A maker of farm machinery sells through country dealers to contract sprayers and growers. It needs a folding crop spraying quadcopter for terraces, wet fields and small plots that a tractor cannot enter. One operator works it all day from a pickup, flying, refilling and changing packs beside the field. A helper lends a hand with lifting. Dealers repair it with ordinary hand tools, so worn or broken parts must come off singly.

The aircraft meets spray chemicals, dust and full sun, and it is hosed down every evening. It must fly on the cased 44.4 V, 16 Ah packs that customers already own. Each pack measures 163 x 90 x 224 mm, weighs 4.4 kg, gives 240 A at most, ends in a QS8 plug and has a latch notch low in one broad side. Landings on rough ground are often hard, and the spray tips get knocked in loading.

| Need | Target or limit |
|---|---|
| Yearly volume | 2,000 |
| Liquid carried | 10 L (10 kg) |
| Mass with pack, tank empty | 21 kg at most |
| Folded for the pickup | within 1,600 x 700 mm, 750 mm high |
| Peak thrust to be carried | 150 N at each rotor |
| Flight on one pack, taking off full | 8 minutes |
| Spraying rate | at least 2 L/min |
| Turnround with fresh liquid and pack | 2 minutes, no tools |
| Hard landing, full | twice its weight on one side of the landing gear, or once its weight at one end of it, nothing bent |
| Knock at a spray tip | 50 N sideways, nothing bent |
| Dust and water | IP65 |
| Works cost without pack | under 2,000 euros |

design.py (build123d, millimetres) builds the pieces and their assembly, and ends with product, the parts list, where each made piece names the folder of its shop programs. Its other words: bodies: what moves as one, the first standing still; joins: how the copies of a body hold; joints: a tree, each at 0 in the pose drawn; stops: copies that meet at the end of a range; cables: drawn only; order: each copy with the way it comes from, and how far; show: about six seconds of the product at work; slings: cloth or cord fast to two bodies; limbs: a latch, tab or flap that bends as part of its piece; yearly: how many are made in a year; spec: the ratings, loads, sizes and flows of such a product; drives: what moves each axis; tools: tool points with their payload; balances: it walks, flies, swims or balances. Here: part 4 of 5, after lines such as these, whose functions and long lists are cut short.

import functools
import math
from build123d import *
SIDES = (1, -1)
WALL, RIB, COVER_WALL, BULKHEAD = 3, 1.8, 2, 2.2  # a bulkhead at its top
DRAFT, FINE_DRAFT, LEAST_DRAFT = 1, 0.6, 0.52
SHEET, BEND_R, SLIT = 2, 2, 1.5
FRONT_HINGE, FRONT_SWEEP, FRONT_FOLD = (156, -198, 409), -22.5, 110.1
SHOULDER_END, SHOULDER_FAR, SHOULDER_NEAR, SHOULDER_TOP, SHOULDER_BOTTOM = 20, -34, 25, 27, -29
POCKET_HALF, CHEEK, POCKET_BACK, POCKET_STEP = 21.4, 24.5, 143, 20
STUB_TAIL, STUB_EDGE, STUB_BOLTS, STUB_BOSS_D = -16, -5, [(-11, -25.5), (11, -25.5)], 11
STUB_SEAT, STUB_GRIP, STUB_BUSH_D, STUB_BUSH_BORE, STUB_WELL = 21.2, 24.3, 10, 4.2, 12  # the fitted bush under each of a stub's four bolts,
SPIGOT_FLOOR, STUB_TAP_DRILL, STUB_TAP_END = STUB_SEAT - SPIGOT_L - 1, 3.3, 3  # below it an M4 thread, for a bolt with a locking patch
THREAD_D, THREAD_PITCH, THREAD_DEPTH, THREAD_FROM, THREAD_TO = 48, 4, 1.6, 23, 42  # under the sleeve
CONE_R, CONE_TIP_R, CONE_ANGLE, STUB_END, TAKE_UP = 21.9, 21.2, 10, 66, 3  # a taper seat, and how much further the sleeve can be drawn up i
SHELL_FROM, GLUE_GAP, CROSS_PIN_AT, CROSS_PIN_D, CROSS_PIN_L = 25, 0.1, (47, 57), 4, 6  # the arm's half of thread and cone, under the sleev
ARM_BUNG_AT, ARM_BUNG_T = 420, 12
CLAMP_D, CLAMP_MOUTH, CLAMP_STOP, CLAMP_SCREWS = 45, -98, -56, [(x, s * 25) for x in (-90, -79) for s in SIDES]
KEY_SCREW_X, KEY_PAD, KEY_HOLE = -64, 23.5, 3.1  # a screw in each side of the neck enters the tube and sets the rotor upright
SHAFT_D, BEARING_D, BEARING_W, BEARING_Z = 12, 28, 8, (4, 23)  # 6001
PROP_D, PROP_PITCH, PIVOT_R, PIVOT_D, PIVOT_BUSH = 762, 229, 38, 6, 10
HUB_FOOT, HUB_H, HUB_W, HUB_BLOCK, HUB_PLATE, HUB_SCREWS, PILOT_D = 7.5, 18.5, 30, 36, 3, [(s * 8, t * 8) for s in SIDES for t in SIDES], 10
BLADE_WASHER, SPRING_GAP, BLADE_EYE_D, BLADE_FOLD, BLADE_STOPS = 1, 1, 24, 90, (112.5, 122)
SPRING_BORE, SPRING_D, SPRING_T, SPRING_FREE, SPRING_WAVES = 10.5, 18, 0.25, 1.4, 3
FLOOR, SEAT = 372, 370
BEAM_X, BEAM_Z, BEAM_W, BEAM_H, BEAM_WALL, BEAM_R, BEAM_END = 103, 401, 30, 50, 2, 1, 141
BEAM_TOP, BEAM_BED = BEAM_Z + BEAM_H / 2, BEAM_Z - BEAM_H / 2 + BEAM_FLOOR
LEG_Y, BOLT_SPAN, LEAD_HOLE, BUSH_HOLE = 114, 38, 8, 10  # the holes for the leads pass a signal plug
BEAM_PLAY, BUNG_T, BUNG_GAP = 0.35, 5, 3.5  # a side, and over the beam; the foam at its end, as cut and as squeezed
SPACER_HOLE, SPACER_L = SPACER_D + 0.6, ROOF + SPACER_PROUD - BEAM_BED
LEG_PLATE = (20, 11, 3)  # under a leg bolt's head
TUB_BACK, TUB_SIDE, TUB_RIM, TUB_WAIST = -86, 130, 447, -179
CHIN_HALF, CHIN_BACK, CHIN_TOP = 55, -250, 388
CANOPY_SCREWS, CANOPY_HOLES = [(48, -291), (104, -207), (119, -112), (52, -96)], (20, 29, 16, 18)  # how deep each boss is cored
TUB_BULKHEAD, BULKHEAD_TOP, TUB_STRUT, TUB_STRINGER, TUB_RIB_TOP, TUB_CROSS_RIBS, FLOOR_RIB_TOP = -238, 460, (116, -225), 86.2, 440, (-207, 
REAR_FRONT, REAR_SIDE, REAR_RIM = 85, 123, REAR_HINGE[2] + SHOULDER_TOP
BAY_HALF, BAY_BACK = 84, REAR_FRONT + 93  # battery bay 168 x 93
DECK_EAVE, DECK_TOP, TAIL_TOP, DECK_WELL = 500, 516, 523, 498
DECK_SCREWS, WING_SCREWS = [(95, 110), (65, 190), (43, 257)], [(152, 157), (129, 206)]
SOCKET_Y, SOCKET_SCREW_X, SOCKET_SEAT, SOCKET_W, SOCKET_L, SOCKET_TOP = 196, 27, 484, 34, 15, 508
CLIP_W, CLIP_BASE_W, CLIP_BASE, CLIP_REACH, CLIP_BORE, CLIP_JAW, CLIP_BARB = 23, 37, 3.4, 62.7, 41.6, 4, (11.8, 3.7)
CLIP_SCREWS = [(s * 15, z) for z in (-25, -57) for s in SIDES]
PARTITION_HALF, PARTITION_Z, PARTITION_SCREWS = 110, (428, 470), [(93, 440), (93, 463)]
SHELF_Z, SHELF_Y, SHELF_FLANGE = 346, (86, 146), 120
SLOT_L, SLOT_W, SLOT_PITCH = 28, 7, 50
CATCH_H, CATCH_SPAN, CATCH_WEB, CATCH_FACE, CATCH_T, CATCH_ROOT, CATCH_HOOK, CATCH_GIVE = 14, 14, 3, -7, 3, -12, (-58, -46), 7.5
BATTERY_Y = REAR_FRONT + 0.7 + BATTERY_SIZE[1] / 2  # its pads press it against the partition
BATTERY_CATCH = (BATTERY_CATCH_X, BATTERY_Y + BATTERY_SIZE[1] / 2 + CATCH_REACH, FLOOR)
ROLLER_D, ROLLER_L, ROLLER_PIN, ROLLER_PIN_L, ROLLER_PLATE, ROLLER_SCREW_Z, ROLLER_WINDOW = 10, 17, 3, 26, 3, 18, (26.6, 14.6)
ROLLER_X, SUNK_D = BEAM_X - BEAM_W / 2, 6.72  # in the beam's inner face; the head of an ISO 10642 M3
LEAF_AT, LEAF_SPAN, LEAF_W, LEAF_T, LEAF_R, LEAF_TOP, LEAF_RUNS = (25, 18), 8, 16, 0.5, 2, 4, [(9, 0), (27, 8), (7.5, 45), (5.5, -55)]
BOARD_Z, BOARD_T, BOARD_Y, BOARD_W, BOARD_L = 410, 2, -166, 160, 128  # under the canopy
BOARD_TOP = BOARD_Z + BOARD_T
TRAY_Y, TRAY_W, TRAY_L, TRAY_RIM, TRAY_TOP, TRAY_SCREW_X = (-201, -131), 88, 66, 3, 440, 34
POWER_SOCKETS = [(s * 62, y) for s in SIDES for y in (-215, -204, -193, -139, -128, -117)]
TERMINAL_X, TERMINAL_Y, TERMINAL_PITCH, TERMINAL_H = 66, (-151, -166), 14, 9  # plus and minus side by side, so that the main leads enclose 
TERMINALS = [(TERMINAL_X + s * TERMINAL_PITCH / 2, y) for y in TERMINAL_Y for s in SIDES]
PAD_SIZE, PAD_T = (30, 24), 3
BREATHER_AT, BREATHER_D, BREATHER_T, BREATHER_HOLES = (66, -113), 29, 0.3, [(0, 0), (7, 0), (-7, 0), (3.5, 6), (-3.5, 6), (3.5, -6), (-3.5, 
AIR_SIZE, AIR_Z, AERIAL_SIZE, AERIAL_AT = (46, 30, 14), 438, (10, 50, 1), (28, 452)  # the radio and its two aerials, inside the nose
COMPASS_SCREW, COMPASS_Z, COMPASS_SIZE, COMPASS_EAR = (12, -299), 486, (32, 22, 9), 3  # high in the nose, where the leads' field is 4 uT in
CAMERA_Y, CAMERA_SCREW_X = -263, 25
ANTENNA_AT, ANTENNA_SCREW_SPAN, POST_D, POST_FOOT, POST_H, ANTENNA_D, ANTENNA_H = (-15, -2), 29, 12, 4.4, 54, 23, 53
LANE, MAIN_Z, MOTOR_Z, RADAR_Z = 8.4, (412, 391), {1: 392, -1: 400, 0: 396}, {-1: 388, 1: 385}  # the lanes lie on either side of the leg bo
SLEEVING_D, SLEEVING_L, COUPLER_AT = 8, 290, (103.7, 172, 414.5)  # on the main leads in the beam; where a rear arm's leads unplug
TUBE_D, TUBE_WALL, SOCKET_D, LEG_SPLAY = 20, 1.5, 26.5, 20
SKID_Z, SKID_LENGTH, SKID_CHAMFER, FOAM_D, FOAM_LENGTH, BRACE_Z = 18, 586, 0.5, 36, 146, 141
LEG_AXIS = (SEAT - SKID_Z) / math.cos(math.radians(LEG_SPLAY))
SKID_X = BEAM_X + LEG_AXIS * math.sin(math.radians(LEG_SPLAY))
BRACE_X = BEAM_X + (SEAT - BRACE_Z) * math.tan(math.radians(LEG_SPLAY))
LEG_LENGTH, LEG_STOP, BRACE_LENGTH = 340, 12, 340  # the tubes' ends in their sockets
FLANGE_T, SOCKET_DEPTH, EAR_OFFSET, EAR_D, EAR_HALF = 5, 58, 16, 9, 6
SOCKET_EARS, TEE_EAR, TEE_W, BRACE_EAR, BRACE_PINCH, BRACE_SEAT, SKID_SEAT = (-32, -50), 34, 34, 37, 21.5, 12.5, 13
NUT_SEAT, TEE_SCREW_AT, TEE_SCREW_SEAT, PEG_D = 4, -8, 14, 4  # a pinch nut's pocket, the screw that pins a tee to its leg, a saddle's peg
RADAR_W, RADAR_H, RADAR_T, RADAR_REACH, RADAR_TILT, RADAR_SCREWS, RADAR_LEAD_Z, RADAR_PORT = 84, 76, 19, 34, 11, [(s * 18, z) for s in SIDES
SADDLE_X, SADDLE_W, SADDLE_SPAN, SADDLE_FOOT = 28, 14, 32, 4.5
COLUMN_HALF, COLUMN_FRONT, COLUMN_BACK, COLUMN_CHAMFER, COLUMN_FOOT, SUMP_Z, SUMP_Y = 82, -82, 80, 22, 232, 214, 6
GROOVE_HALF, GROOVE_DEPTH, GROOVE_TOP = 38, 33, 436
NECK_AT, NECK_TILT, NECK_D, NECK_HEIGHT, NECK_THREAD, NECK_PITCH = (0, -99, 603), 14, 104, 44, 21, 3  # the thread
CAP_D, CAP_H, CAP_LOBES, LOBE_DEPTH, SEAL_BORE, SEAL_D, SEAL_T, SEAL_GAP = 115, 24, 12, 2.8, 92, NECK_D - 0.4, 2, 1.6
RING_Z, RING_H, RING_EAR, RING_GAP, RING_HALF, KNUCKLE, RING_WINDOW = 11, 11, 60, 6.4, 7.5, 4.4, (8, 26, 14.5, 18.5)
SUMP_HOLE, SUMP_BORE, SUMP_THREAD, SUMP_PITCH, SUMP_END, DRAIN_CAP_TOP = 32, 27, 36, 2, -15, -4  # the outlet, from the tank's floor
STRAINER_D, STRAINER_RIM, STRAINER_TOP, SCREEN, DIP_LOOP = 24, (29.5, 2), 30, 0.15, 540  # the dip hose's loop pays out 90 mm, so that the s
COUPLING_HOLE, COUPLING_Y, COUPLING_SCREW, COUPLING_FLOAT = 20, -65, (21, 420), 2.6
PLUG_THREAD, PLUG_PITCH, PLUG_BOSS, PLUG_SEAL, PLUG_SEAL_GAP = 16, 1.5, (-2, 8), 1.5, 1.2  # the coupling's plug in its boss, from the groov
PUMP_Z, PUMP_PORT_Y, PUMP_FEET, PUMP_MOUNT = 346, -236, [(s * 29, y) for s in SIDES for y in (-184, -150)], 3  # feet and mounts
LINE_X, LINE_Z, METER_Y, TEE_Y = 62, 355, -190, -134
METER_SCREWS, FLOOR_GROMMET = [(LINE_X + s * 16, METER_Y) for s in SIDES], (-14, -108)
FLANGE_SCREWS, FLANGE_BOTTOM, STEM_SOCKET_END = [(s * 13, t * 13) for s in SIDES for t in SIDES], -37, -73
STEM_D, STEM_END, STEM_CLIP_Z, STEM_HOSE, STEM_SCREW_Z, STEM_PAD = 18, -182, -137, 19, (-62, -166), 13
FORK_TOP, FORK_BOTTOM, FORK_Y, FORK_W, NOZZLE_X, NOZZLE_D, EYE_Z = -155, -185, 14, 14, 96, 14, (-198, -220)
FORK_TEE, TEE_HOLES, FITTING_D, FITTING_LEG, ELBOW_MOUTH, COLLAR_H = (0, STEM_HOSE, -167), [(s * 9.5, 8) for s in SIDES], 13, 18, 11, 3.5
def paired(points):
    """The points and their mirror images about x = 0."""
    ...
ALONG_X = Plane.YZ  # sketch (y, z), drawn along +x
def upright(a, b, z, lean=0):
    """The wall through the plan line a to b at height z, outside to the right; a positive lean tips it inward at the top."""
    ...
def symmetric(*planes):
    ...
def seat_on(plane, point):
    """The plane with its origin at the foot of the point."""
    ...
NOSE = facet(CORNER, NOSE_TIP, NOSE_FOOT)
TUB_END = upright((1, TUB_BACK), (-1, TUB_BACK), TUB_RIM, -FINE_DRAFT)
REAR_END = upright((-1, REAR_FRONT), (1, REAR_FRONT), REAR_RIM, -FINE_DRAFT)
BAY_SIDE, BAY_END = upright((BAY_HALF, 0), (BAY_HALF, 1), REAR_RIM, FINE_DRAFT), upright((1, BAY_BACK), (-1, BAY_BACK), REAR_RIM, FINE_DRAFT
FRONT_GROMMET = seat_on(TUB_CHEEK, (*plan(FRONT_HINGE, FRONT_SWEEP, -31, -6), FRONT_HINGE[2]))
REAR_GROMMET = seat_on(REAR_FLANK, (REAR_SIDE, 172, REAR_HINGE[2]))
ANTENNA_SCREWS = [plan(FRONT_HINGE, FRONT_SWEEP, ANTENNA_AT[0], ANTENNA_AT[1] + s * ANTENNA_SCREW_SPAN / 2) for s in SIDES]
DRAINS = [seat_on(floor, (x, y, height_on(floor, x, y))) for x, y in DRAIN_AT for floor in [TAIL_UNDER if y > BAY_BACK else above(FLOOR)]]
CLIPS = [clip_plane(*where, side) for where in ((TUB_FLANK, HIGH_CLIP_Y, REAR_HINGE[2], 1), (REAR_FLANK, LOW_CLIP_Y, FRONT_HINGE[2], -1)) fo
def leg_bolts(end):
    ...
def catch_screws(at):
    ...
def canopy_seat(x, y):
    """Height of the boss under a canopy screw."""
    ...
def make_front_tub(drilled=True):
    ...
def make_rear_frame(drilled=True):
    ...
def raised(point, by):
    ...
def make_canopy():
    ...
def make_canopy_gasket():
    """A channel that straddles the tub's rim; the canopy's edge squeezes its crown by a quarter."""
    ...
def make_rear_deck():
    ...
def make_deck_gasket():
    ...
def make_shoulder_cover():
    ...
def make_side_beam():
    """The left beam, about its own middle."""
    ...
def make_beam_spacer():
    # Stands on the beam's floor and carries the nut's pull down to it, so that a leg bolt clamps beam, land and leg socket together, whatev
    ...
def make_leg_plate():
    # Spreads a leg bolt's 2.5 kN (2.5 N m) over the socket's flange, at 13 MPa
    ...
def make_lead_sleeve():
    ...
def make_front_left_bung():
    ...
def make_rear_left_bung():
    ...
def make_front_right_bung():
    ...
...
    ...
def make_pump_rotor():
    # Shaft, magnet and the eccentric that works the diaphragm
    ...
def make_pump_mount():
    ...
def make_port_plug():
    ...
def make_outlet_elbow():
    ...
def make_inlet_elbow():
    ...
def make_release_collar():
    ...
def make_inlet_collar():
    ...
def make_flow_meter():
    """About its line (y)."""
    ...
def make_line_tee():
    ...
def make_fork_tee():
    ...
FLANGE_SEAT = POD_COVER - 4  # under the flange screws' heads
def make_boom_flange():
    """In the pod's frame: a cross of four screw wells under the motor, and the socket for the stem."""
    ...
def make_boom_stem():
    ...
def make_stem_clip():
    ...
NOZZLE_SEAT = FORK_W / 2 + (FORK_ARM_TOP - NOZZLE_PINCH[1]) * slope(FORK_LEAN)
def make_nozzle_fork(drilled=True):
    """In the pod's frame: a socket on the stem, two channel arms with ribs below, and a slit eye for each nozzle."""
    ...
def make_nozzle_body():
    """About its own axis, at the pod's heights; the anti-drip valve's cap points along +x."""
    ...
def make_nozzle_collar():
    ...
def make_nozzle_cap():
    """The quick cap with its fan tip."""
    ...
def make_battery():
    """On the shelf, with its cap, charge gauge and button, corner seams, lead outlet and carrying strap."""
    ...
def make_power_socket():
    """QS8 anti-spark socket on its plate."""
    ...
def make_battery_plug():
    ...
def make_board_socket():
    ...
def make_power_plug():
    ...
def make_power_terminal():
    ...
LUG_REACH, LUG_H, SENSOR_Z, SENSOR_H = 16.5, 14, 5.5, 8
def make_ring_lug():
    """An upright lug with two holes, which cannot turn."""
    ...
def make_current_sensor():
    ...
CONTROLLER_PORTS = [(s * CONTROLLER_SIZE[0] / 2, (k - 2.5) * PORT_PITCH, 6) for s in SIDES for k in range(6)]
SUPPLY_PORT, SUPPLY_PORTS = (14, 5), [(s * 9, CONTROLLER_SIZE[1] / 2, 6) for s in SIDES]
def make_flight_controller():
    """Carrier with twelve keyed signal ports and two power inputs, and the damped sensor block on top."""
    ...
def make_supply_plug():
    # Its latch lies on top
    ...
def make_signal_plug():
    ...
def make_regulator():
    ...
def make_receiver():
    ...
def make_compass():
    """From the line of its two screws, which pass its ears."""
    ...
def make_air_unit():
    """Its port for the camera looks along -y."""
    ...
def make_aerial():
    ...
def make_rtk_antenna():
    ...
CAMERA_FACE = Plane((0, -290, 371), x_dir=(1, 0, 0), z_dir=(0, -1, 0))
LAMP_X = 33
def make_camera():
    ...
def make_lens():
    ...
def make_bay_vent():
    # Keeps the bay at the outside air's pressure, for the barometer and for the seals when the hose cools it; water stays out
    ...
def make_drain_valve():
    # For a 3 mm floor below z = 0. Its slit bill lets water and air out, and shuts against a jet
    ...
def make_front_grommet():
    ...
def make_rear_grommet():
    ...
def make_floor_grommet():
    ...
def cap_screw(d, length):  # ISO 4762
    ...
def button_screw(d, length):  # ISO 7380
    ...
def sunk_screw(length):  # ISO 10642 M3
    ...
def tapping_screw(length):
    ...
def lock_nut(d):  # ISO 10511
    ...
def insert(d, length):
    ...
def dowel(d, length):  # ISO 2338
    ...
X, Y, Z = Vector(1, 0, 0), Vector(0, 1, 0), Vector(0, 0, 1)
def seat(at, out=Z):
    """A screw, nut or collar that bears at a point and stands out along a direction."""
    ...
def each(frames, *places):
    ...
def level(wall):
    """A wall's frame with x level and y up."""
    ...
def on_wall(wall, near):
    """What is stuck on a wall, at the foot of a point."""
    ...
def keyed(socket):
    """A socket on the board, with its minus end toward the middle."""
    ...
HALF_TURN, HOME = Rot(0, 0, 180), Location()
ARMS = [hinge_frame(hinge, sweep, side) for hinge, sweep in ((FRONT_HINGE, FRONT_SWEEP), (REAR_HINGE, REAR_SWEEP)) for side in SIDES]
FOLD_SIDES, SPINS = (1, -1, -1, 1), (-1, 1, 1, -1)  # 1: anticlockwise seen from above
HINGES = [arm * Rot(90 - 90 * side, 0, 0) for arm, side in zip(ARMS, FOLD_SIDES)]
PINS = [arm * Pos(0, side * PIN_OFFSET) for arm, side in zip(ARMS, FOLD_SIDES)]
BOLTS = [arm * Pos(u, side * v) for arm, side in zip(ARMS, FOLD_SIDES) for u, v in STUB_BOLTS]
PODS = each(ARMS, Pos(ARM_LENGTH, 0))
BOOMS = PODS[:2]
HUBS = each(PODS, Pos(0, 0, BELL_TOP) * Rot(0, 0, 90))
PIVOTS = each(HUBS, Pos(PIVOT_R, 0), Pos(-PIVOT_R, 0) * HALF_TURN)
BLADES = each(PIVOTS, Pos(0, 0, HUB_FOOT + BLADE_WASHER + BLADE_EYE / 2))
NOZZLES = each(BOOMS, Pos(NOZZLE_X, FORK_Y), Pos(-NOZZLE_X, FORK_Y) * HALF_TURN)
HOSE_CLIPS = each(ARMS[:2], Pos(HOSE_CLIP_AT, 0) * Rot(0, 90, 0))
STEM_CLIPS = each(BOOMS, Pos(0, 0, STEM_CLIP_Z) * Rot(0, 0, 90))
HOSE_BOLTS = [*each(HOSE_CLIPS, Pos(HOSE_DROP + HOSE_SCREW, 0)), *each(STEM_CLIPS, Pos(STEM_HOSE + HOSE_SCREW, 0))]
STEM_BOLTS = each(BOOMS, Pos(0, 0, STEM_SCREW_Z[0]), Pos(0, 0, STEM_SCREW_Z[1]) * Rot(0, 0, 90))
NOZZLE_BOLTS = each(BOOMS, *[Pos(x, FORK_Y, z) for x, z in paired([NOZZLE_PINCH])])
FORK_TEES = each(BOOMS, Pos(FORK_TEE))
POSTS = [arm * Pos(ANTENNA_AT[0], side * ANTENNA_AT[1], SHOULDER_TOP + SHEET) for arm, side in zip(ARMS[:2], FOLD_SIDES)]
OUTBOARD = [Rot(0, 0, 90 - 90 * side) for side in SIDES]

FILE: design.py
LEGS = [turn * Pos(BEAM_X, side * end * LEG_Y, SEAT) * Rot(0, -LEG_SPLAY, 0) for side, turn in zip(SIDES, OUTBOARD) for end in (-1, 1)]  # front left, rear left, front right, rear right
SKID_TEES = each(LEGS, Pos(0, 0, -LEG_AXIS))
SKIDS = each(OUTBOARD, Pos(SKID_X, 0, SKID_Z) * Rot(0, -LEG_SPLAY, 0))
BRACE_TEES = [turn * Pos(BRACE_X, side * end * LEG_Y, BRACE_Z) * HALF_TURN for side, turn in zip(SIDES, OUTBOARD) for end in (-1, 1)]
BRACKETS = each([HOME, HALF_TURN], Pos(0, -LEG_Y, BRACE_Z))
PINCHES = [*each(LEGS, *[Pos(x, 0, z) for x, z in SOCKET_PINCH]), *each(SKID_TEES, *[FORE_AND_AFT * Pos(x, 0, z) for x, z in SKID_PINCH]), *each(BRACE_TEES, *[Pos(x, 0, z) for x, z in BRACE_PINCH_AT])]
LEG_BOLTS = [(side * x, y) for side in SIDES for end in (-1, 1) for x, y in leg_bolts(end)]
BATTERY_HOLD = Pos(BATTERY_CATCH)
CLIP_BOLTS = [clip.location * Pos(0, *p) for k, clip in enumerate(CLIPS) for p in CLIP_SCREWS[: 2 if k < 2 else 4]]
PARTITION = seat_on(REAR_END, (0, REAR_FRONT, 0)).location
ROLLERS = each(OUTBOARD, Pos(ROLLER_X, 0, BEAM_Z))
LEAVES = each(ROLLERS, Pos(0, *LEAF_AT))
BOARD_SCREWS = [(s * TRAY_SCREW_X, y) for y in TRAY_Y for s in SIDES]
CANOPY_SEATS, DECK_SEATS = [(*p, canopy_seat(*p)) for p in paired(CANOPY_SCREWS)], [(*p, REAR_RIM) for p in paired(DECK_SCREWS + WING_SCREWS)]
SOCKET_SEATS = paired([(SOCKET_SCREW_X, SOCKET_Y, SOCKET_SEAT)])
MODULE_X, MODULE_Z = 15, TRAY_TOP + PAD_T
CONTROLLER, REGULATOR, RECEIVER = Pos(0, TRAY_Y[0], MODULE_Z), Pos(-MODULE_X, TRAY_Y[1], MODULE_Z), Pos(MODULE_X, TRAY_Y[1], MODULE_Z)
USED_SOCKETS = [POWER_SOCKETS[k] for k in (0, 6, 3, 9, 8, 11)]  # four motors, pump, regulator
COUPLERS = [Pos(p) * Rot(0, 0, 90) for p in paired([COUPLER_AT])]  # plus is the rear pin
LUGS = [Pos(TERMINAL_X, y, BOARD_TOP + TERMINAL_H) * HALF_TURN for y in TERMINAL_Y]  # plus, minus
AIR_UNIT = on_wall(upright((-1, TUB_BULKHEAD - BULKHEAD / 2), (1, TUB_BULKHEAD - BULKHEAD / 2), BULKHEAD_TOP, LEAST_DRAFT), (0, TUB_BULKHEAD, AIR_Z)) * Pos(0, 0, PAD_T)
AERIALS = [on_wall(wall, (s * AERIAL_AT[0], -294, AERIAL_AT[1])) for s, wall in zip(SIDES, symmetric(NOSE.offset(-WALL).reverse()))]
COMPASS, COMPASS_SEATS = Pos(0, COMPASS_SCREW[1], COMPASS_Z), paired([(*COMPASS_SCREW, COMPASS_Z)])
RADAR_PLUGS = [*each(BRACKETS, RADAR_FACE.location * seat((0, RADAR_LEAD_Z, -4), -Z)), BRACKETS[0] * seat(TERRAIN_LEAD, Y)]
# two pads before the tank and two behind it, one on each side of the battery and two behind it
GUIDE_PADS = [*[on_wall(TUB_END, (s * 49, TUB_BACK, 418)) for s in SIDES], *[on_wall(REAR_END.offset(SHEET), (s * SLOT_PITCH / 2, REAR_FRONT, sum(PARTITION_Z) / 2)) for s in SIDES],
              *[on_wall(wall, (s * BAY_HALF, BATTERY_Y, 440)) for s, wall in zip(SIDES, symmetric(BAY_SIDE.reverse()))], *[on_wall(BAY_END.reverse(), (s * 45, BAY_BACK, 430)) for s in SIDES]]
ELBOWS = [Pos(side * LINE_X, PUMP_PORT_Y, LINE_Z) * Rot(0, 90 - 90 * side, 0) for side in SIDES]
LINE_TEE = Pos(LINE_X, TEE_Y, LINE_Z) * Rot(90, 0, 0)
RING_BOLT = NECK.location * Pos(0, *RING_SCREW)
SUMP, OUTFALL = Pos(0, SUMP_Y, SUMP_Z), Pos(0, COUPLING_Y, GROOVE_TOP)
TEE_ENDS = [seat((s * FITTING_LEG, 0, 0), s * X) for s in SIDES]

PLACES = {
    "Front tub": [HOME], "Rear frame": [HOME], "Battery shelf": [HOME], "Canopy": [HOME], "Canopy gasket": [HOME], "Rear deck": [HOME], "Deck gasket": [HOME],
    "Side beam": each(OUTBOARD, Pos(BEAM_X, 0, BEAM_Z)),
    "Beam spacer": [Pos(*p, BEAM_BED) for p in LEG_BOLTS],
    **{f"{place} {hand} bung": [Pos(side * BEAM_X, end * (BEAM_END + BUNG_GAP / 2), BEAM_Z) * turn] for hand, side, turn in zip(("left", "right"), SIDES, OUTBOARD) for place, end in (("Front", -1), ("Rear", 1))},
    "Lead sleeve": [seat((BEAM_X - LANE, -SLEEVING_L / 2, z), Y) for z in MAIN_Z],
    "Partition": [PARTITION],
    "Partition screw": each([PARTITION], *[seat((*p, SHEET)) for p in paired(PARTITION_SCREWS)]),
    "Guide pad": GUIDE_PADS,
    "Tank catch": LEAVES, "Battery catch": [BATTERY_HOLD],
    "Tank catch screw": each(LEAVES, *[seat((-LEAF_T, s * LEAF_SPAN / 2, 0), -X) for s in SIDES]),
    "Battery catch screw": [seat((*p, FLOOR - CATCH_WEB), -Z) for p in catch_screws(BATTERY_CATCH)],
    "Parking clip": [clip.location for clip in CLIPS],
    "Clip bolt": each(CLIP_BOLTS, seat((CLIP_BASE, 0, 0), X)),
    "Clip screw": each([clip.location for clip in CLIPS[:2]], *[seat((CLIP_BASE, *p), X) for p in CLIP_SCREWS[2:]]),
    "Roller bracket": ROLLERS,
    "Roller": each(ROLLERS, Rot(90, 0, 0)),
    "Roller pin": each(ROLLERS, seat((0, -ROLLER_PIN_L / 2, 0), Y)),
    "Roller screw": each(ROLLERS, *[seat((-ROLLER_PLATE, 0, s * ROLLER_SCREW_Z), -X) for s in SIDES]),
    "Tub insert": [*[Pos(p) for p in [*CANOPY_SEATS, *COMPASS_SEATS, *[(*p, BOARD_Z) for p in BOARD_SCREWS], *[(*p, FRONT_HINGE[2] + SHOULDER_TOP) for p in paired(ANTENNA_SCREWS)]]], *each(CLIP_BOLTS[:4], seat((0, 0, 0), X))],
    "Frame insert": [*[Pos(p) for p in DECK_SEATS + SOCKET_SEATS], *each(CLIP_BOLTS[4:], seat((0, 0, 0), X)), *each([PARTITION], *[Pos(p) for p in paired(PARTITION_SCREWS)]),
                     *[seat((*p, FLOOR), -Z) for p in catch_screws(BATTERY_CATCH)]],
    "Pump insert": [seat((*p, FLOOR), -Z) for p in PUMP_FEET],
    "Cover washer": [Pos(raised(p, COVER_WALL)) for p in CANOPY_SEATS + DECK_SEATS],
    "Cover screw": [Pos(raised(p, COVER_WALL + 1)) for p in CANOPY_SEATS + DECK_SEATS],
    "Floor bush": [Pos(0, CAMERA_Y, CHIN_TOP + WALL), Pos(LINE_X, METER_Y, FLOOR + WALL)],
    "Front grommet": [level(wall).location for wall in symmetric(FRONT_GROMMET)],
    "Rear grommet": [level(wall).location for wall in symmetric(REAR_GROMMET)],

    "Floor grommet": [Pos(*FLOOR_GROMMET, FLOOR) * Rot(0, 180, 0)],
    "Bay vent": [Pos(*p, FLOOR + WALL) for p in paired([BREATHER_AT])],
    "Drain valve": [floor.location for floor in DRAINS],
    "Shoulder cover": [Pos(0, 0, FRONT_HINGE[2] + SHOULDER_TOP), Pos(0, 0, FRONT_HINGE[2] + SHOULDER_TOP + SHEET) * Rot(0, 180, 0)],
    "Antenna post": POSTS,
    "Post screw": each(POSTS, *[Pos(0, s * ANTENNA_SCREW_SPAN / 2, POST_FOOT) for s in SIDES]),
    "Antenna": each(POSTS, Pos(0, 0, POST_H)),
    # arms
    "Hinge stub": HINGES, "Arm root": HINGES, "Arm tube": HINGES, "Lock shell": HINGES,
    "Arm bung": each(ARMS, Pos(ARM_BUNG_AT, 0)),
    "Hinge bush": each(PINS, *[seat((0, 0, s * POCKET_HALF), s * Z) for s in SIDES]),
    "Stub bush": each(BOLTS, *[seat((0, 0, s * STUB_SEAT), s * Z) for s in SIDES]),
    "Stub bolt": each(BOLTS, *[seat((0, 0, s * STUB_GRIP), s * Z) for s in SIDES]),
    "Cross pin": each(HINGES, *[seat((u, CONE_R - 0.2 - CROSS_PIN_L, 0), Y) for u in CROSS_PIN_AT]),
    "Hinge pin": each(PINS, Pos(0, 0, CHEEK)),
    "Hinge washer": each(PINS, seat((0, 0, -CHEEK), -Z)),
    "Hinge nut": each(PINS, seat((0, 0, -CHEEK - 1.6), -Z)),
    "Lock sleeve": each(HINGES, Pos(THREAD_FROM, 0) * ALONG_X.location),
    "Hose clip": HOSE_CLIPS,
    "Hose clip screw": each(HOSE_BOLTS, seat((0, -3.5, 0), -Y)),
    "Hose clip nut": each(HOSE_BOLTS, seat((0, 3.5, 0), Y)),
    # motors and propellers
    **{name: PODS for name in ("Motor base", "Motor cover", "Speed controller", "Navigation lamp", "Motor stator", "Motor winding", "Motor bell", "Motor can", "Motor magnets", "Shaft retainer")},
    **{name: each(PODS, *[Pos(0, 0, z) for z in BEARING_Z]) for name in ("Bearing outer ring", "Bearing inner ring")},
    "Pod clamp screw": each(PODS, *[Pos(*p, 7) for p in CLAMP_SCREWS]),
    "Pod key screw": each(PODS, *[seat((KEY_SCREW_X, s * KEY_PAD, 0), s * Y) for s in SIDES]),
    "Pod cover screw": each(PODS, *[seat((*p, COVER_SEAT), -Z) for p in COVER_SCREWS]),
    "Propeller hub": HUBS,
    "Hub plate": each(HUBS, Pos(0, 0, HUB_H)),
    "Hub screw": each(HUBS, *[Pos(*p, HUB_H + HUB_PLATE) for p in HUB_SCREWS]),
    "Pivot screw": each(PIVOTS, Pos(0, 0, HUB_H + HUB_PLATE)),
    "Lower blade washer": each(PIVOTS, Pos(0, 0, HUB_FOOT)),
    "Upper blade washer": each(PIVOTS, Pos(0, 0, HUB_H - SPRING_GAP - BLADE_WASHER)),
    "Blade spring": each(PIVOTS, Pos(0, 0, HUB_H - (SPRING_GAP + SPRING_FREE) / 2)),
    "Pivot bush": each(PIVOTS, Pos(0, 0, HUB_FOOT)),
    "Clockwise blade": [at for k, at in enumerate(BLADES) if SPINS[k // 2] < 0],
    "Anticlockwise blade": [at for k, at in enumerate(BLADES) if SPINS[k // 2] > 0],
    # landing gear
    "Leg socket": LEGS, "Skid tee": SKID_TEES, "Skid": SKIDS, "Brace tee": BRACE_TEES, "Radar bracket": BRACKETS, "Obstacle radar": each(BRACKETS, RADAR_FACE.location), "Terrain radar": BRACKETS[:1],
    "Leg": each(SKID_TEES, Pos(0, 0, LEG_STOP)),
    "Brace": BRACKETS, "Lead bush": BRACKETS,
    "Beam bush": [Pos(s * BEAM_X, end * LEG_Y, SEAT) for end in (-1, 1) for s in SIDES],
    "Skid sleeve": each(SKIDS, *[seat((0, end * SKID_LENGTH / 2, 0), -end * Y) for end in SIDES]),
    "Skid screw": each(SKID_TEES, seat((SKID_SEAT, 0, 0), X)),
    "Skid nut": each(SKID_TEES, seat((-SKID_SEAT, 0, 0), -X)),
    "Pinch screw": each(PINCHES, seat((0, -EAR_HALF, 0), -Y)),
    "Pinch nut": each(PINCHES, seat((0, NUT_SEAT, 0), Y)),
    "Tee bolt": each(BRACE_TEES, seat((BRACE_PINCH, -BRACE_SEAT, 0), -Y)),
    "Tee nut": each(BRACE_TEES, seat((BRACE_PINCH, BRACE_SEAT, 0), Y)),
    "Tee screw": each(BRACE_TEES, seat((TEE_SCREW[0], -TEE_SCREW_SEAT, TEE_SCREW[1]), -Y)),
    "Leg plate": [Pos(*p, SEAT - FLANGE_T) * Rot(180, 0, 0) for p in LEG_BOLTS],
    "Leg bolt": [seat((*p, SEAT - FLANGE_T - LEG_PLATE[2]), -Z) for p in LEG_BOLTS],
    "Leg washer": [Pos(*p, BEAM_BED + SPACER_L) for p in LEG_BOLTS],
    "Leg nut": [Pos(*p, BEAM_BED + SPACER_L + 1) for p in LEG_BOLTS],
    "Saddle": each(BRACKETS, *[Pos(s * SADDLE_X, 0) for s in SIDES]),
    "Saddle screw": each(BRACKETS, *[Pos(*p, -TUBE_D / 2 + SADDLE_GAP + SADDLE_FOOT) for p in SADDLE_SCREWS]),
    "Saddle nut": each(BRACKETS[1:], *[seat((*p, BRACKET_FLOOR), -Z) for p in SADDLE_SCREWS]),
    "Radar screw": each(BRACKETS, *[RADAR_FACE.location * seat((*p, -SHEET), -Z) for p in RADAR_SCREWS]),
    "Radar plug": RADAR_PLUGS,
    # tank
    **{name: [NECK.location] for name in ("Tank", "Filler cap", "Cap vent", "Neck ring", "Cap tether")},
    **{name: [HOME] for name in ("Tank handle", "Front left foot", "Front right foot", "Rear left foot", "Rear right foot", "Coupling socket")},
    "Cap seal": [NECK.location * Pos(0, 0, NECK_HEIGHT - (SEAL_T - SEAL_GAP) / 2)],
    "Ring bolt": [RING_BOLT * seat((RING_HALF, 0, 0), X)],
    "Ring nut": [RING_BOLT * seat((-RING_HALF, 0, 0), -X)],
    "Sump fitting": [SUMP], "Strainer": [SUMP], "Drain cap": [SUMP], "Coupling boss": [OUTFALL], "Coupling plug": [OUTFALL],
    "Drain seal": [SUMP * Pos(0, 0, SUMP_END - (SEAL_T + SEAL_GAP) / 2)],
    "Plug seal": [OUTFALL * Pos(0, 0, PLUG_BOSS[0] - (PLUG_SEAL + PLUG_SEAL_GAP) / 2)],
    "Hose ferrule": [OUTFALL * Pos(0, 0, PLUG_BOSS[1])],
    "Hose clamp": [SUMP * Pos(0, 0, STRAINER_TOP + 0.5), Pos(0, COUPLING_Y, 383.5)],
    "Coupling mount": each([COUPLING_WALL.location], *[Pos(s * COUPLING_SCREW[0], 0, (COUPLING_FLOAT - PUMP_MOUNT) / 2) for s in SIDES]),
    "Coupling screw": each([COUPLING_WALL.location], *[Pos(s * COUPLING_SCREW[0], 0, COUPLING_SEAT) for s in SIDES]),
    "Coupling nut": each([COUPLING_WALL.location], *[seat((s * COUPLING_SCREW[0], 0, -WALL), -Z) for s in SIDES]),
    # pump and booms
    "Pump body": [HOME], "Pump rotor": [HOME], "Outlet elbow": ELBOWS[:1], "Inlet elbow": ELBOWS[1:], "Line tee": [LINE_TEE],
    "Port plug": [seat(p, -Y) for p in PORT_PLUGS],
    "Relief valve": [Pos(RELIEF_AT)], "Bleed screw": [Pos(BLEED_AT)],
    "Pump mount": [Pos(*p, (PUMP_FOOT + FLOOR - PUMP_MOUNT) / 2) for p in PUMP_FEET],
    "Pump screw": [seat((*p, PUMP_FOOT - 3), -Z) for p in PUMP_FEET],
    "Flow meter": [Pos(LINE_X, METER_Y, LINE_Z)],
    "Meter screw": [seat((*p, FLOOR - 3), -Z) for p in METER_SCREWS],
    "Outlet collar": each(ELBOWS[:1], seat((0, ELBOW_MOUTH, 0), Y)),
    "Inlet collar": each(ELBOWS[1:], seat((0, ELBOW_MOUTH, 0), Y)),
    "Meter collar": [seat((LINE_X, METER_Y + s * 19, LINE_Z), s * Y) for s in SIDES],
    "Line tee collar": each([LINE_TEE], *TEE_ENDS),
    "Boom flange": BOOMS, "Boom stem": BOOMS, "Nozzle fork": BOOMS, "Stem clip": STEM_CLIPS, "Fork tee": FORK_TEES, "Nozzle body": NOZZLES, "Nozzle cap": NOZZLES,
    "Flange screw": each(BOOMS, *[seat((*p, FLANGE_SEAT), -Z) for p in FLANGE_SCREWS]),
    "Stem screw": each(STEM_BOLTS, seat((0, -STEM_PAD, 0), -Y)),
    "Stem nut": each(STEM_BOLTS, seat((0, STEM_PAD, 0), Y)),
    "Fork tee screw": each(FORK_TEES, *[seat((x, FITTING_D / 2, z), Y) for x, z in TEE_HOLES]),
    "Fork tee collar": each(FORK_TEES, *TEE_ENDS, Pos(0, 0, FITTING_LEG)),
    "Nozzle screw": each(NOZZLE_BOLTS, seat((0, NOZZLE_SEAT, 0), Y)),
    "Nozzle nut": each(NOZZLE_BOLTS, seat((0, -NOZZLE_SEAT, 0), -Y)),
    "Nozzle collar": each(NOZZLES, Pos(0, 0, EYE_Z[0])),
    # electrics
    "Battery": [Pos(0, BATTERY_Y, SHELF_Z + SHEET)],
    "Power socket": [Pos(0, SOCKET_Y)], "Battery plug": [Pos(0, SOCKET_Y)], "Socket flap": [Pos(0, SOCKET_Y, DECK_WELL)],
    "Socket screw": [Pos(raised(p, 3)) for p in SOCKET_SEATS],
    "Distribution board": [Pos(0, BOARD_Y, BOARD_Z)],
    "Board socket": [keyed(p) for p in POWER_SOCKETS],
    "Power plug": [keyed(p) for p in USED_SOCKETS],
    "Arm socket": COUPLERS, "Arm plug": COUPLERS,
    "Power terminal": [Pos(*p, BOARD_TOP) for p in TERMINALS],
    "Ring lug": LUGS,
    "Terminal screw": [Pos(*p, BOARD_TOP + TERMINAL_H + 1.5) for p in TERMINALS],
    "Current sensor": [LUGS[1] * Pos(LUG_REACH, 0, SENSOR_Z)],
    "Tray": [Pos(0, y, BOARD_TOP) for y in TRAY_Y],
    "Tray screw": [Pos(*p, BOARD_TOP + COVER_WALL) for p in BOARD_SCREWS],
    "Damping pad": [*each([CONTROLLER, REGULATOR, RECEIVER], Pos(0, 0, -PAD_T) * Rot(0, 0, 90)), AIR_UNIT * Pos(0, 0, -PAD_T)],
    "Flight controller": [CONTROLLER], "Regulator": [REGULATOR], "Receiver": [RECEIVER], "Air unit": [AIR_UNIT], "Aerial": AERIALS,
    "Camera plug": [AIR_UNIT * Pos(0, -AIR_SIZE[1] / 2, 6) * Rot(0, 0, -90)],
    "Signal plug": each([CONTROLLER], *[Pos(p) * Rot(0, 0, 90 - math.copysign(90, p[0])) for p in CONTROLLER_PORTS]),
    "Supply plug": each([CONTROLLER], *[Pos(p) for p in SUPPLY_PORTS]),
    "Compass": [COMPASS],
    "Compass screw": [Pos(raised(p, COMPASS_EAR)) for p in COMPASS_SEATS],
    "Camera": [HOME],
    "Camera screw": [Pos(s * CAMERA_SCREW_X, CAMERA_Y, CHIN_TOP + WALL) for s in SIDES],
    "Camera lens": [CAMERA_FACE.location * Pos(0, 0, -4)],
    "Lamp lens": each([CAMERA_FACE.location], *[Pos(s * LAMP_X, 0, -4) for s in SIDES]),
}


if __name__ == "__main__":
    assembly = Compound(children=[
        *[at * piece for piece in [make_front_tub()] for at in PLACES["Front tub"]],  # Front tub
        *[at * piece for piece in [make_rear_frame()] for at in PLACES["Rear frame"]],  # Rear frame
        *[at * piece for piece in [make_battery_shelf()] for at in PLACES["Battery shelf"]],  # Battery shelf
        *[at * piece for piece in [make_canopy()] for at in PLACES["Canopy"]],  # Canopy
        *[at * piece for piece in [make_canopy_gasket()] for at in PLACES["Canopy gasket"]],  # Canopy gasket
        *[at * piece for piece in [make_rear_deck()] for at in PLACES["Rear deck"]],  # Rear deck
        *[at * piece for piece in [make_deck_gasket()] for at in PLACES["Deck gasket"]],  # Deck gasket
        *[at * piece for piece in [make_side_beam()] for at in PLACES["Side beam"]],  # Side beam
        *[at * piece for piece in [make_beam_spacer()] for at in PLACES["Beam spacer"]],  # Beam spacer
        *[at * piece for piece in [make_front_left_bung()] for at in PLACES["Front left bung"]],  # Front left bung
        *[at * piece for piece in [make_rear_left_bung()] for at in PLACES["Rear left bung"]],  # Rear left bung
        *[at * piece for piece in [make_front_right_bung()] for at in PLACES["Front right bung"]],  # Front right bung
        *[at * piece for piece in [make_rear_right_bung()] for at in PLACES["Rear right bung"]],  # Rear right bung
        *[at * piece for piece in [make_lead_sleeve()] for at in PLACES["Lead sleeve"]],  # Lead sleeve
        *[at * piece for piece in [make_partition()] for at in PLACES["Partition"]],  # Partition
        *[at * piece for piece in [button_screw(3, 8)] for at in PLACES["Partition screw"]],  # Partition screw
        *[at * piece for piece in [make_guide_pad()] for at in PLACES["Guide pad"]],  # Guide pad
        *[at * piece for piece in [make_tank_catch()] for at in PLACES["Tank catch"]],  # Tank catch
        *[at * piece for piece in [make_catch()] for at in PLACES["Battery catch"]],  # Battery catch
        *[at * piece for piece in [button_screw(3, 6)] for at in PLACES["Tank catch screw"]],  # Tank catch screw
        *[at * piece for piece in [cap_screw(3, 8)] for at in PLACES["Battery catch screw"]],  # Battery catch screw
        *[at * piece for piece in [make_parking_clip()] for at in PLACES["Parking clip"]],  # Parking clip
        *[at * piece for piece in [cap_screw(3, 8)] for at in PLACES["Clip bolt"]],  # Clip bolt
        *[at * piece for piece in [tapping_screw(9.5)] for at in PLACES["Clip screw"]],  # Clip screw
        *[at * piece for piece in [make_roller_bracket()] for at in PLACES["Roller bracket"]],  # Roller bracket
        *[at * piece for piece in [make_roller()] for at in PLACES["Roller"]],  # Roller
        *[at * piece for piece in [dowel(ROLLER_PIN, ROLLER_PIN_L)] for at in PLACES["Roller pin"]],  # Roller pin
        *[at * piece for piece in [sunk_screw(8)] for at in PLACES["Roller screw"]],  # Roller screw
        *[at * piece for piece in [insert(3, 5)] for at in PLACES["Tub insert"]],  # Tub insert
        *[at * piece for piece in [insert(3, 5)] for at in PLACES["Frame insert"]],  # Frame insert
        *[at * piece for piece in [insert(4, 8)] for at in PLACES["Pump insert"]],  # Pump insert
        *[at * piece for piece in [cap_screw(3, 8)] for at in PLACES["Cover screw"]],  # Cover screw
        *[at * piece for piece in [ring(3.1, 6.5, 1)] for at in PLACES["Cover washer"]],  # Cover washer
        *[at * piece for piece in [make_front_grommet()] for at in PLACES["Front grommet"]],  # Front grommet
        *[at * piece for piece in [make_rear_grommet()] for at in PLACES["Rear grommet"]],  # Rear grommet
        *[at * piece for piece in [make_floor_grommet()] for at in PLACES["Floor grommet"]],  # Floor grommet
        *[at * piece for piece in [make_floor_bush()] for at in PLACES["Floor bush"]],  # Floor bush
        *[at * piece for piece in [make_bay_vent()] for at in PLACES["Bay vent"]],  # Bay vent
        *[at * piece for piece in [make_drain_valve()] for at in PLACES["Drain valve"]],  # Drain valve
        *[at * piece for piece in [make_shoulder_cover()] for at in PLACES["Shoulder cover"]],  # Shoulder cover
        *[at * piece for piece in [make_antenna_post()] for at in PLACES["Antenna post"]],  # Antenna post
        *[at * piece for piece in [cap_screw(3, 10)] for at in PLACES["Post screw"]],  # Post screw
        *[at * piece for piece in [make_rtk_antenna()] for at in PLACES["Antenna"]],  # Antenna
        *[at * piece for piece in [make_hinge_stub()] for at in PLACES["Hinge stub"]],  # Hinge stub
        *[at * piece for piece in [make_arm_root()] for at in PLACES["Arm root"]],  # Arm root
        *[at * piece for piece in [make_arm_tube()] for at in PLACES["Arm tube"]],  # Arm tube
        *[at * piece for piece in [make_lock_shell()] for at in PLACES["Lock shell"]],  # Lock shell
        *[at * piece for piece in [make_arm_bung()] for at in PLACES["Arm bung"]],  # Arm bung
        *[at * piece for piece in [make_stub_bush()] for at in PLACES["Stub bush"]],  # Stub bush
        *[at * piece for piece in [button_screw(4, 20)] for at in PLACES["Stub bolt"]],  # Stub bolt
        *[at * piece for piece in [dowel(CROSS_PIN_D, CROSS_PIN_L)] for at in PLACES["Cross pin"]],  # Cross pin
        *[at * piece for piece in [make_hinge_bush()] for at in PLACES["Hinge bush"]],  # Hinge bush
        *[at * piece for piece in [make_hinge_pin()] for at in PLACES["Hinge pin"]],  # Hinge pin
        *[at * piece for piece in [ring(6.4, 12, 1.6)] for at in PLACES["Hinge washer"]],  # Hinge washer
        *[at * piece for piece in [lock_nut(6)] for at in PLACES["Hinge nut"]],  # Hinge nut
        *[at * piece for piece in [make_lock_sleeve()] for at in PLACES["Lock sleeve"]],  # Lock sleeve
        *[at * piece for piece in [make_hose_clip()] for at in PLACES["Hose clip"]],  # Hose clip
        *[at * piece for piece in [cap_screw(3, 12)] for at in PLACES["Hose clip screw"]],  # Hose clip screw
        *[at * piece for piece in [lock_nut(3)] for at in PLACES["Hose clip nut"]],  # Hose clip nut
        *[at * piece for piece in [make_motor_base()] for at in PLACES["Motor base"]],  # Motor base
        *[at * piece for piece in [make_motor_cover()] for at in PLACES["Motor cover"]],  # Motor cover
        *[at * piece for piece in [make_speed_controller()] for at in PLACES["Speed controller"]],  # Speed controller
        *[at * piece for piece in [make_navigation_lamp()] for at in PLACES["Navigation lamp"]],  # Navigation lamp
        *[at * piece for piece in [make_motor_stator()] for at in PLACES["Motor stator"]],  # Motor stator
        *[at * piece for piece in [make_motor_winding()] for at in PLACES["Motor winding"]],  # Motor winding
        *[at * piece for piece in [make_motor_bell()] for at in PLACES["Motor bell"]],  # Motor bell
        *[at * piece for piece in [make_motor_can()] for at in PLACES["Motor can"]],  # Motor can
        *[at * piece for piece in [make_motor_magnets()] for at in PLACES["Motor magnets"]],  # Motor magnets
        *[at * piece for piece in [make_shaft_retainer()] for at in PLACES["Shaft retainer"]],  # Shaft retainer
        *[at * piece for piece in [ring(17.3, BEARING_D, BEARING_W)] for at in PLACES["Bearing outer ring"]],  # Bearing outer ring
        *[at * piece for piece in [ring(SHAFT_D, 17.1, BEARING_W)] for at in PLACES["Bearing inner ring"]],  # Bearing inner ring
        *[at * piece for piece in [cap_screw(3, 12)] for at in PLACES["Pod clamp screw"]],  # Pod clamp screw
        *[at * piece for piece in [button_screw(3, 6)] for at in PLACES["Pod key screw"]],  # Pod key screw
        *[at * piece for piece in [button_screw(3, 16)] for at in PLACES["Pod cover screw"]],  # Pod cover screw
        *[at * piece for piece in [make_propeller_hub()] for at in PLACES["Propeller hub"]],  # Propeller hub
        *[at * piece for piece in [make_hub_plate()] for at in PLACES["Hub plate"]],  # Hub plate
        *[at * piece for piece in [cap_screw(4, 30)] for at in PLACES["Hub screw"]],  # Hub screw
        *[at * piece for piece in [button_screw(PIVOT_D, 20)] for at in PLACES["Pivot screw"]],  # Pivot screw
        *[at * piece for piece in [make_blade_washer()] for at in PLACES["Lower blade washer"]],  # Lower blade washer
        *[at * piece for piece in [make_blade_washer()] for at in PLACES["Upper blade washer"]],  # Upper blade washer
        *[at * piece for piece in [make_blade_spring()] for at in PLACES["Blade spring"]],  # Blade spring
        *[at * piece for piece in [make_pivot_bush()] for at in PLACES["Pivot bush"]],  # Pivot bush
        *[at * piece for piece in [make_cw_blade()] for at in PLACES["Clockwise blade"]],  # Clockwise blade
        *[at * piece for piece in [make_ccw_blade()] for at in PLACES["Anticlockwise blade"]],  # Anticlockwise blade
        *[at * piece for piece in [make_leg_socket()] for at in PLACES["Leg socket"]],  # Leg socket
        *[at * piece for piece in [make_skid_tee()] for at in PLACES["Skid tee"]],  # Skid tee
        *[at * piece for piece in [make_skid()] for at in PLACES["Skid"]],  # Skid
        *[at * piece for piece in [make_brace_tee()] for at in PLACES["Brace tee"]],  # Brace tee
        *[at * piece for piece in [make_radar_bracket()] for at in PLACES["Radar bracket"]],  # Radar bracket
        *[at * piece for piece in [make_obstacle_radar()] for at in PLACES["Obstacle radar"]],  # Obstacle radar
        *[at * piece for piece in [make_terrain_radar()] for at in PLACES["Terrain radar"]],  # Terrain radar
        *[at * piece for piece in [make_leg()] for at in PLACES["Leg"]],  # Leg
        *[at * piece for piece in [make_brace()] for at in PLACES["Brace"]],  # Brace

        *[at * piece for piece in [make_lead_bush()] for at in PLACES["Lead bush"]],  # Lead bush
        *[at * piece for piece in [make_beam_bush()] for at in PLACES["Beam bush"]],  # Beam bush
        *[at * piece for piece in [make_skid_sleeve()] for at in PLACES["Skid sleeve"]],  # Skid sleeve
        *[at * piece for piece in [cap_screw(3, 35)] for at in PLACES["Skid screw"]],  # Skid screw
        *[at * piece for piece in [lock_nut(3)] for at in PLACES["Skid nut"]],  # Skid nut
        *[at * piece for piece in [cap_screw(3, 16)] for at in PLACES["Pinch screw"]],  # Pinch screw
        *[at * piece for piece in [lock_nut(3)] for at in PLACES["Pinch nut"]],  # Pinch nut
        *[at * piece for piece in [cap_screw(3, 30)] for at in PLACES["Tee bolt"]],  # Tee bolt
        *[at * piece for piece in [lock_nut(3)] for at in PLACES["Tee nut"]],  # Tee nut
        *[at * piece for piece in [tapping_screw(9.5)] for at in PLACES["Tee screw"]],  # Tee screw
        *[at * piece for piece in [ring(5.3, 10, 1)] for at in PLACES["Leg washer"]],  # Leg washer
        *[at * piece for piece in [make_leg_plate()] for at in PLACES["Leg plate"]],  # Leg plate
        *[at * piece for piece in [cap_screw(5, 80)] for at in PLACES["Leg bolt"]],  # Leg bolt
        *[at * piece for piece in [lock_nut(5)] for at in PLACES["Leg nut"]],  # Leg nut
        *[at * piece for piece in [make_saddle()] for at in PLACES["Saddle"]],  # Saddle
        *[at * piece for piece in [cap_screw(3, 12)] for at in PLACES["Saddle screw"]],  # Saddle screw
        *[at * piece for piece in [lock_nut(3)] for at in PLACES["Saddle nut"]],  # Saddle nut
        *[at * piece for piece in [cap_screw(3, 8)] for at in PLACES["Radar screw"]],  # Radar screw
        *[at * piece for piece in [make_radar_plug()] for at in PLACES["Radar plug"]],  # Radar plug
        *[at * piece for piece in [make_tank()] for at in PLACES["Tank"]],  # Tank
        *[at * piece for piece in [make_filler_cap()] for at in PLACES["Filler cap"]],  # Filler cap
        *[at * piece for piece in [make_cap_vent()] for at in PLACES["Cap vent"]],  # Cap vent
        *[at * piece for piece in [make_neck_ring()] for at in PLACES["Neck ring"]],  # Neck ring
        *[at * piece for piece in [make_cap_tether()] for at in PLACES["Cap tether"]],  # Cap tether
        *[at * piece for piece in [make_tank_handle()] for at in PLACES["Tank handle"]],  # Tank handle
        *[at * piece for piece in [make_front_left_foot()] for at in PLACES["Front left foot"]],  # Front left foot
        *[at * piece for piece in [make_front_right_foot()] for at in PLACES["Front right foot"]],  # Front right foot
        *[at * piece for piece in [make_rear_left_foot()] for at in PLACES["Rear left foot"]],  # Rear left foot
        *[at * piece for piece in [make_rear_right_foot()] for at in PLACES["Rear right foot"]],  # Rear right foot
        *[at * piece for piece in [make_coupling_socket()] for at in PLACES["Coupling socket"]],  # Coupling socket
        *[at * piece for piece in [make_cap_seal()] for at in PLACES["Cap seal"]],  # Cap seal
        *[at * piece for piece in [cap_screw(3, 20)] for at in PLACES["Ring bolt"]],  # Ring bolt
        *[at * piece for piece in [lock_nut(3)] for at in PLACES["Ring nut"]],  # Ring nut
        *[at * piece for piece in [make_sump_fitting()] for at in PLACES["Sump fitting"]],  # Sump fitting
        *[at * piece for piece in [make_strainer()] for at in PLACES["Strainer"]],  # Strainer
        *[at * piece for piece in [make_drain_cap()] for at in PLACES["Drain cap"]],  # Drain cap
        *[at * piece for piece in [make_drain_seal()] for at in PLACES["Drain seal"]],  # Drain seal
        *[at * piece for piece in [make_coupling_boss()] for at in PLACES["Coupling boss"]],  # Coupling boss
        *[at * piece for piece in [make_coupling_plug()] for at in PLACES["Coupling plug"]],  # Coupling plug
        *[at * piece for piece in [ring(PLUG_THREAD, 21, PLUG_SEAL)] for at in PLACES["Plug seal"]],  # Plug seal
        *[at * piece for piece in [make_hose_ferrule()] for at in PLACES["Hose ferrule"]],  # Hose ferrule
        *[at * piece for piece in [make_hose_clamp()] for at in PLACES["Hose clamp"]],  # Hose clamp
        *[at * piece for piece in [make_pump_mount()] for at in PLACES["Coupling mount"]],  # Coupling mount
        *[at * piece for piece in [cap_screw(3, 16)] for at in PLACES["Coupling screw"]],  # Coupling screw
        *[at * piece for piece in [lock_nut(3)] for at in PLACES["Coupling nut"]],  # Coupling nut
        *[at * piece for piece in [make_pump_body()] for at in PLACES["Pump body"]],  # Pump body
        *[at * piece for piece in [make_pump_rotor()] for at in PLACES["Pump rotor"]],  # Pump rotor
        *[at * piece for piece in [make_outlet_elbow()] for at in PLACES["Outlet elbow"]],  # Outlet elbow
        *[at * piece for piece in [make_inlet_elbow()] for at in PLACES["Inlet elbow"]],  # Inlet elbow
        *[at * piece for piece in [make_line_tee()] for at in PLACES["Line tee"]],  # Line tee
        *[at * piece for piece in [make_port_plug()] for at in PLACES["Port plug"]],  # Port plug
        *[at * piece for piece in [make_relief_valve()] for at in PLACES["Relief valve"]],  # Relief valve
        *[at * piece for piece in [make_bleed_screw()] for at in PLACES["Bleed screw"]],  # Bleed screw
        *[at * piece for piece in [make_pump_mount()] for at in PLACES["Pump mount"]],  # Pump mount
        *[at * piece for piece in [cap_screw(4, 12)] for at in PLACES["Pump screw"]],  # Pump screw
        *[at * piece for piece in [make_flow_meter()] for at in PLACES["Flow meter"]],  # Flow meter
        *[at * piece for piece in [tapping_screw(9.5)] for at in PLACES["Meter screw"]],  # Meter screw
        *[at * piece for piece in [make_release_collar()] for at in PLACES["Outlet collar"]],  # Outlet collar
        *[at * piece for piece in [make_inlet_collar()] for at in PLACES["Inlet collar"]],  # Inlet collar
        *[at * piece for piece in [make_release_collar()] for at in PLACES["Meter collar"]],  # Meter collar
        *[at * piece for piece in [make_release_collar()] for at in PLACES["Line tee collar"]],  # Line tee collar
        *[at * piece for piece in [make_boom_flange()] for at in PLACES["Boom flange"]],  # Boom flange
        *[at * piece for piece in [make_boom_stem()] for at in PLACES["Boom stem"]],  # Boom stem
        *[at * piece for piece in [make_nozzle_fork()] for at in PLACES["Nozzle fork"]],  # Nozzle fork
        *[at * piece for piece in [make_stem_clip()] for at in PLACES["Stem clip"]],  # Stem clip
        *[at * piece for piece in [make_fork_tee()] for at in PLACES["Fork tee"]],  # Fork tee
        *[at * piece for piece in [make_nozzle_body()] for at in PLACES["Nozzle body"]],  # Nozzle body
        *[at * piece for piece in [make_nozzle_cap()] for at in PLACES["Nozzle cap"]],  # Nozzle cap
        *[at * piece for piece in [cap_screw(3, 10)] for at in PLACES["Flange screw"]],  # Flange screw
        *[at * piece for piece in [cap_screw(3, 35)] for at in PLACES["Stem screw"]],  # Stem screw
        *[at * piece for piece in [lock_nut(3)] for at in PLACES["Stem nut"]],  # Stem nut
        *[at * piece for piece in [tapping_screw(19)] for at in PLACES["Fork tee screw"]],  # Fork tee screw
        *[at * piece for piece in [make_release_collar()] for at in PLACES["Fork tee collar"]],  # Fork tee collar
        *[at * piece for piece in [cap_screw(3, 20)] for at in PLACES["Nozzle screw"]],  # Nozzle screw
        *[at * piece for piece in [lock_nut(3)] for at in PLACES["Nozzle nut"]],  # Nozzle nut
        *[at * piece for piece in [make_nozzle_collar()] for at in PLACES["Nozzle collar"]],  # Nozzle collar
        *[at * piece for piece in [make_battery()] for at in PLACES["Battery"]],  # Battery
        *[at * piece for piece in [make_power_socket()] for at in PLACES["Power socket"]],  # Power socket
        *[at * piece for piece in [make_battery_plug()] for at in PLACES["Battery plug"]],  # Battery plug
        *[at * piece for piece in [make_socket_flap()] for at in PLACES["Socket flap"]],  # Socket flap
        *[at * piece for piece in [cap_screw(3, 8)] for at in PLACES["Socket screw"]],  # Socket screw
        *[at * piece for piece in [make_distribution_board()] for at in PLACES["Distribution board"]],  # Distribution board
        *[at * piece for piece in [make_board_socket()] for at in PLACES["Board socket"]],  # Board socket
        *[at * piece for piece in [make_power_plug()] for at in PLACES["Power plug"]],  # Power plug
        *[at * piece for piece in [make_board_socket()] for at in PLACES["Arm socket"]],  # Arm socket
        *[at * piece for piece in [make_power_plug()] for at in PLACES["Arm plug"]],  # Arm plug
        *[at * piece for piece in [make_power_terminal()] for at in PLACES["Power terminal"]],  # Power terminal
        *[at * piece for piece in [make_ring_lug()] for at in PLACES["Ring lug"]],  # Ring lug
        *[at * piece for piece in [button_screw(5, 8)] for at in PLACES["Terminal screw"]],  # Terminal screw
        *[at * piece for piece in [make_current_sensor()] for at in PLACES["Current sensor"]],  # Current sensor
        *[at * piece for piece in [make_tray()] for at in PLACES["Tray"]],  # Tray
        *[at * piece for piece in [cap_screw(3, 8)] for at in PLACES["Tray screw"]],  # Tray screw
        *[at * piece for piece in [make_damping_pad()] for at in PLACES["Damping pad"]],  # Damping pad
        *[at * piece for piece in [make_flight_controller()] for at in PLACES["Flight controller"]],  # Flight controller
        *[at * piece for piece in [make_regulator()] for at in PLACES["Regulator"]],  # Regulator
        *[at * piece for piece in [make_receiver()] for at in PLACES["Receiver"]],  # Receiver
        *[at * piece for piece in [make_air_unit()] for at in PLACES["Air unit"]],  # Air unit
        *[at * piece for piece in [make_aerial()] for at in PLACES["Aerial"]],  # Aerial
        *[at * piece for piece in [make_compass()] for at in PLACES["Compass"]],  # Compass
        *[at * piece for piece in [cap_screw(3, 8)] for at in PLACES["Compass screw"]],  # Compass screw
        *[at * piece for piece in [make_signal_plug()] for at in PLACES["Signal plug"]],  # Signal plug
        *[at * piece for piece in [make_supply_plug()] for at in PLACES["Supply plug"]],  # Supply plug
        *[at * piece for piece in [make_signal_plug()] for at in PLACES["Camera plug"]],  # Camera plug
        *[at * piece for piece in [make_camera()] for at in PLACES["Camera"]],  # Camera
        *[at * piece for piece in [cap_screw(3, 8)] for at in PLACES["Camera screw"]],  # Camera screw
        *[at * piece for piece in [make_lens()] for at in PLACES["Camera lens"]],  # Camera lens
        *[at * piece for piece in [make_lens()] for at in PLACES["Lamp lens"]],  # Lamp lens
    ])


# ---------------------------------------------------------------- product

BLACK, WHITE, NYLON = "#202022 plastic", "#f2f2f2 plastic", "PA6-GF30"
BLACK_METAL, BLACK_STEEL, BLACK_RUBBER, TANK_WHITE, BLUE = "#1d1d1f anodised", "blackened steel", "black rubber", "#dcdcdc plastic", "#1c1cd0 plastic"
POD = "motor pod 8120 KV100, 12S, with 80 A speed controller, lamp and 40 mm tube clamp"
PUMP = "diaphragm pump 5 L/min with 3.5 bar bypass valve and bleeder, brushless motor 44 V 60 W and built-in driver, IP67"
NOZZLE = "anti-drip nozzle with 8 mm push-in inlet, quick cap and 110-015 fan tip"
CAMERA = "720p camera 12 V 2 W with two night lamps"
OUTLET, INLET, METER, LINE_FITTING, FORK_FITTING = "plug-in elbow 10 x 8", "plug-in elbow 10 x 12", "turbine flow meter 0.3 to 10 L/min, 5 V, 8 mm push-in", "plug-in tee 8 mm", "push-in tee PE-8"
GROMMETS, BUNGS = ("Front grommet", "Rear grommet", "Floor grommet"), ("Front left bung", "Rear left bung", "Front right bung", "Rear right bung")


def named(name, *numbers):
    return [f"{name}-{n}" for n in numbers or range(1, len(PLACES[name]) + 1)]


def share(k, parts, *names):
    """The k-th of so many equal shares of each piece's copies."""
    return [copy for name in names for n, copy in enumerate(named(name)) if n * parts // len(PLACES[name]) == k]


def every(*names):
    return share(0, 1, *names)


def numbers(vector):
    return [round(v, 4) + 0.0 for v in Vector(vector)]


def point(frame, *at):
    return numbers((frame * Pos(*at)).position)


def way(frame, local):
    return numbers((frame * Pos(local)).position - frame.position)


def place_of(copy):
    name, number = copy.rsplit("-", 1)
    return PLACES[name][int(number) - 1]


def put(copies, travel, local=Z):
    """Steps that bring the copies in along a direction of their own frames; those that come the same way share a step."""
    ways = {}
    for copy in every(copies) if isinstance(copies, str) else copies:
        ways.setdefault(tuple(way(place_of(copy), local)), []).append(copy)
    return [{"put": batch, "from": list(along), "travel": travel} for along, batch in ways.items()]


def unit(copies, travel, along):
    return [{"put": copies, "from": numbers(along), "travel": travel}]


def aside(name, first, steps, travel, along):
    return [{"group": name, "steps": [{"put": first}, *steps]}, *unit([f"@{name}"], travel, along)]


def made(folder, material, finish, **more):
    return {"folder": folder, "material": material, "finish": finish, **more}


def bought(name, material, finish, grams, **more):
    return {"bought": name, "material": material, "finish": finish, "grams": grams, **more}


def standard(name, *pieces, material="stainless steel A2", finish=BLACK_STEEL):
    return {piece: {"bought": name, "material": material, "finish": finish} for piece in pieces}


def thread(d, start, end, pitch=None, male=False):
    return {"male": male, "d": d, "pitch": pitch or {3: 0.5, 4: 0.7, 5: 0.8, 6: 1}[d], "from": numbers(start), "to": numbers(end)}


def tapped(d, places, z0, z1):
    return [thread(d, (*p, z0), (*p, z1)) for p in places]


def joined(how, ones, others):
    """Each of the ones with the other whose share it is."""
    return [[one, others[k * len(others) // len(ones)], how] for k, one in enumerate(ones)]


PIECES = {
    **{name: made(name.lower().replace(" ", "_"), NYLON, BLACK) for name in (
        "Front tub", "Rear frame", "Lock shell", "Lock sleeve", "Arm root", "Leg socket", "Skid tee", "Brace tee", "Saddle", "Boom flange", "Nozzle fork", "Roller bracket", "Neck ring", "Antenna post", "Parking clip")},
    **{name: made(name.lower().replace(" ", "_"), "PA6", BLACK) for name in ("Hose clip", "Stem clip")},
    **{name: made(name.lower().replace(" ", "_"), "aluminium 6061-T6", BLACK_METAL) for name in ("Leg", "Skid", "Brace", "Boom stem", "Hub plate", "Leg plate")},
    **{name: made(name.lower().replace(" ", "_"), "aluminium 5052-H32", BLACK_METAL) for name in ("Partition", "Battery shelf", "Radar bracket")},
    **{name: made(name.lower().replace(" ", "_"), "HDPE", BLACK) for name in ("Front left foot", "Front right foot", "Rear left foot", "Rear right foot")},
    "Side beam": made("side_beam", "aluminium 6063-T6", BLACK_METAL),
    "Hinge stub": made("hinge_stub", "aluminium A380", "#1d1d1f paint", threads=[t for s in SIDES for t in tapped(4, STUB_BOLTS, s * SPIGOT_FLOOR, s * STUB_TAP_END)]),
    "Hinge bush": made("hinge_bush", "brass C360", "brass"),
    "Stub bush": made("stub_bush", "stainless steel 303", "stainless steel"),
    "Tank catch": made("tank_catch", "stainless spring steel 301", "stainless steel", flexible=True),
    "Battery catch": made("catch", "acetal (POM)", BLACK),
    "Canopy": made("canopy", "ASA", WHITE),
    "Rear deck": made("rear_deck", "ASA", WHITE),
    "Canopy gasket": made("canopy_gasket", "silicone", BLACK_RUBBER),
    "Deck gasket": made("deck_gasket", "foam", BLACK_RUBBER),
    "Socket flap": made("socket_flap", "TPE", BLACK_RUBBER),
    "Shoulder cover": made("shoulder_cover", "ABS", BLACK),
    "Tray": made("tray", "ABS", BLACK),
    "Damping pad": bought("double-sided damping foam pad 30 x 24 x 3", "foam", "#606060 plastic", 0.5),
    "Roller": made("roller", "acetal (POM)", BLACK),
    "Beam spacer": made("beam_spacer", "aluminium 6061-T6", "aluminium"),
    "Hinge pin": made("hinge_pin", "stainless steel 303", "stainless steel"),
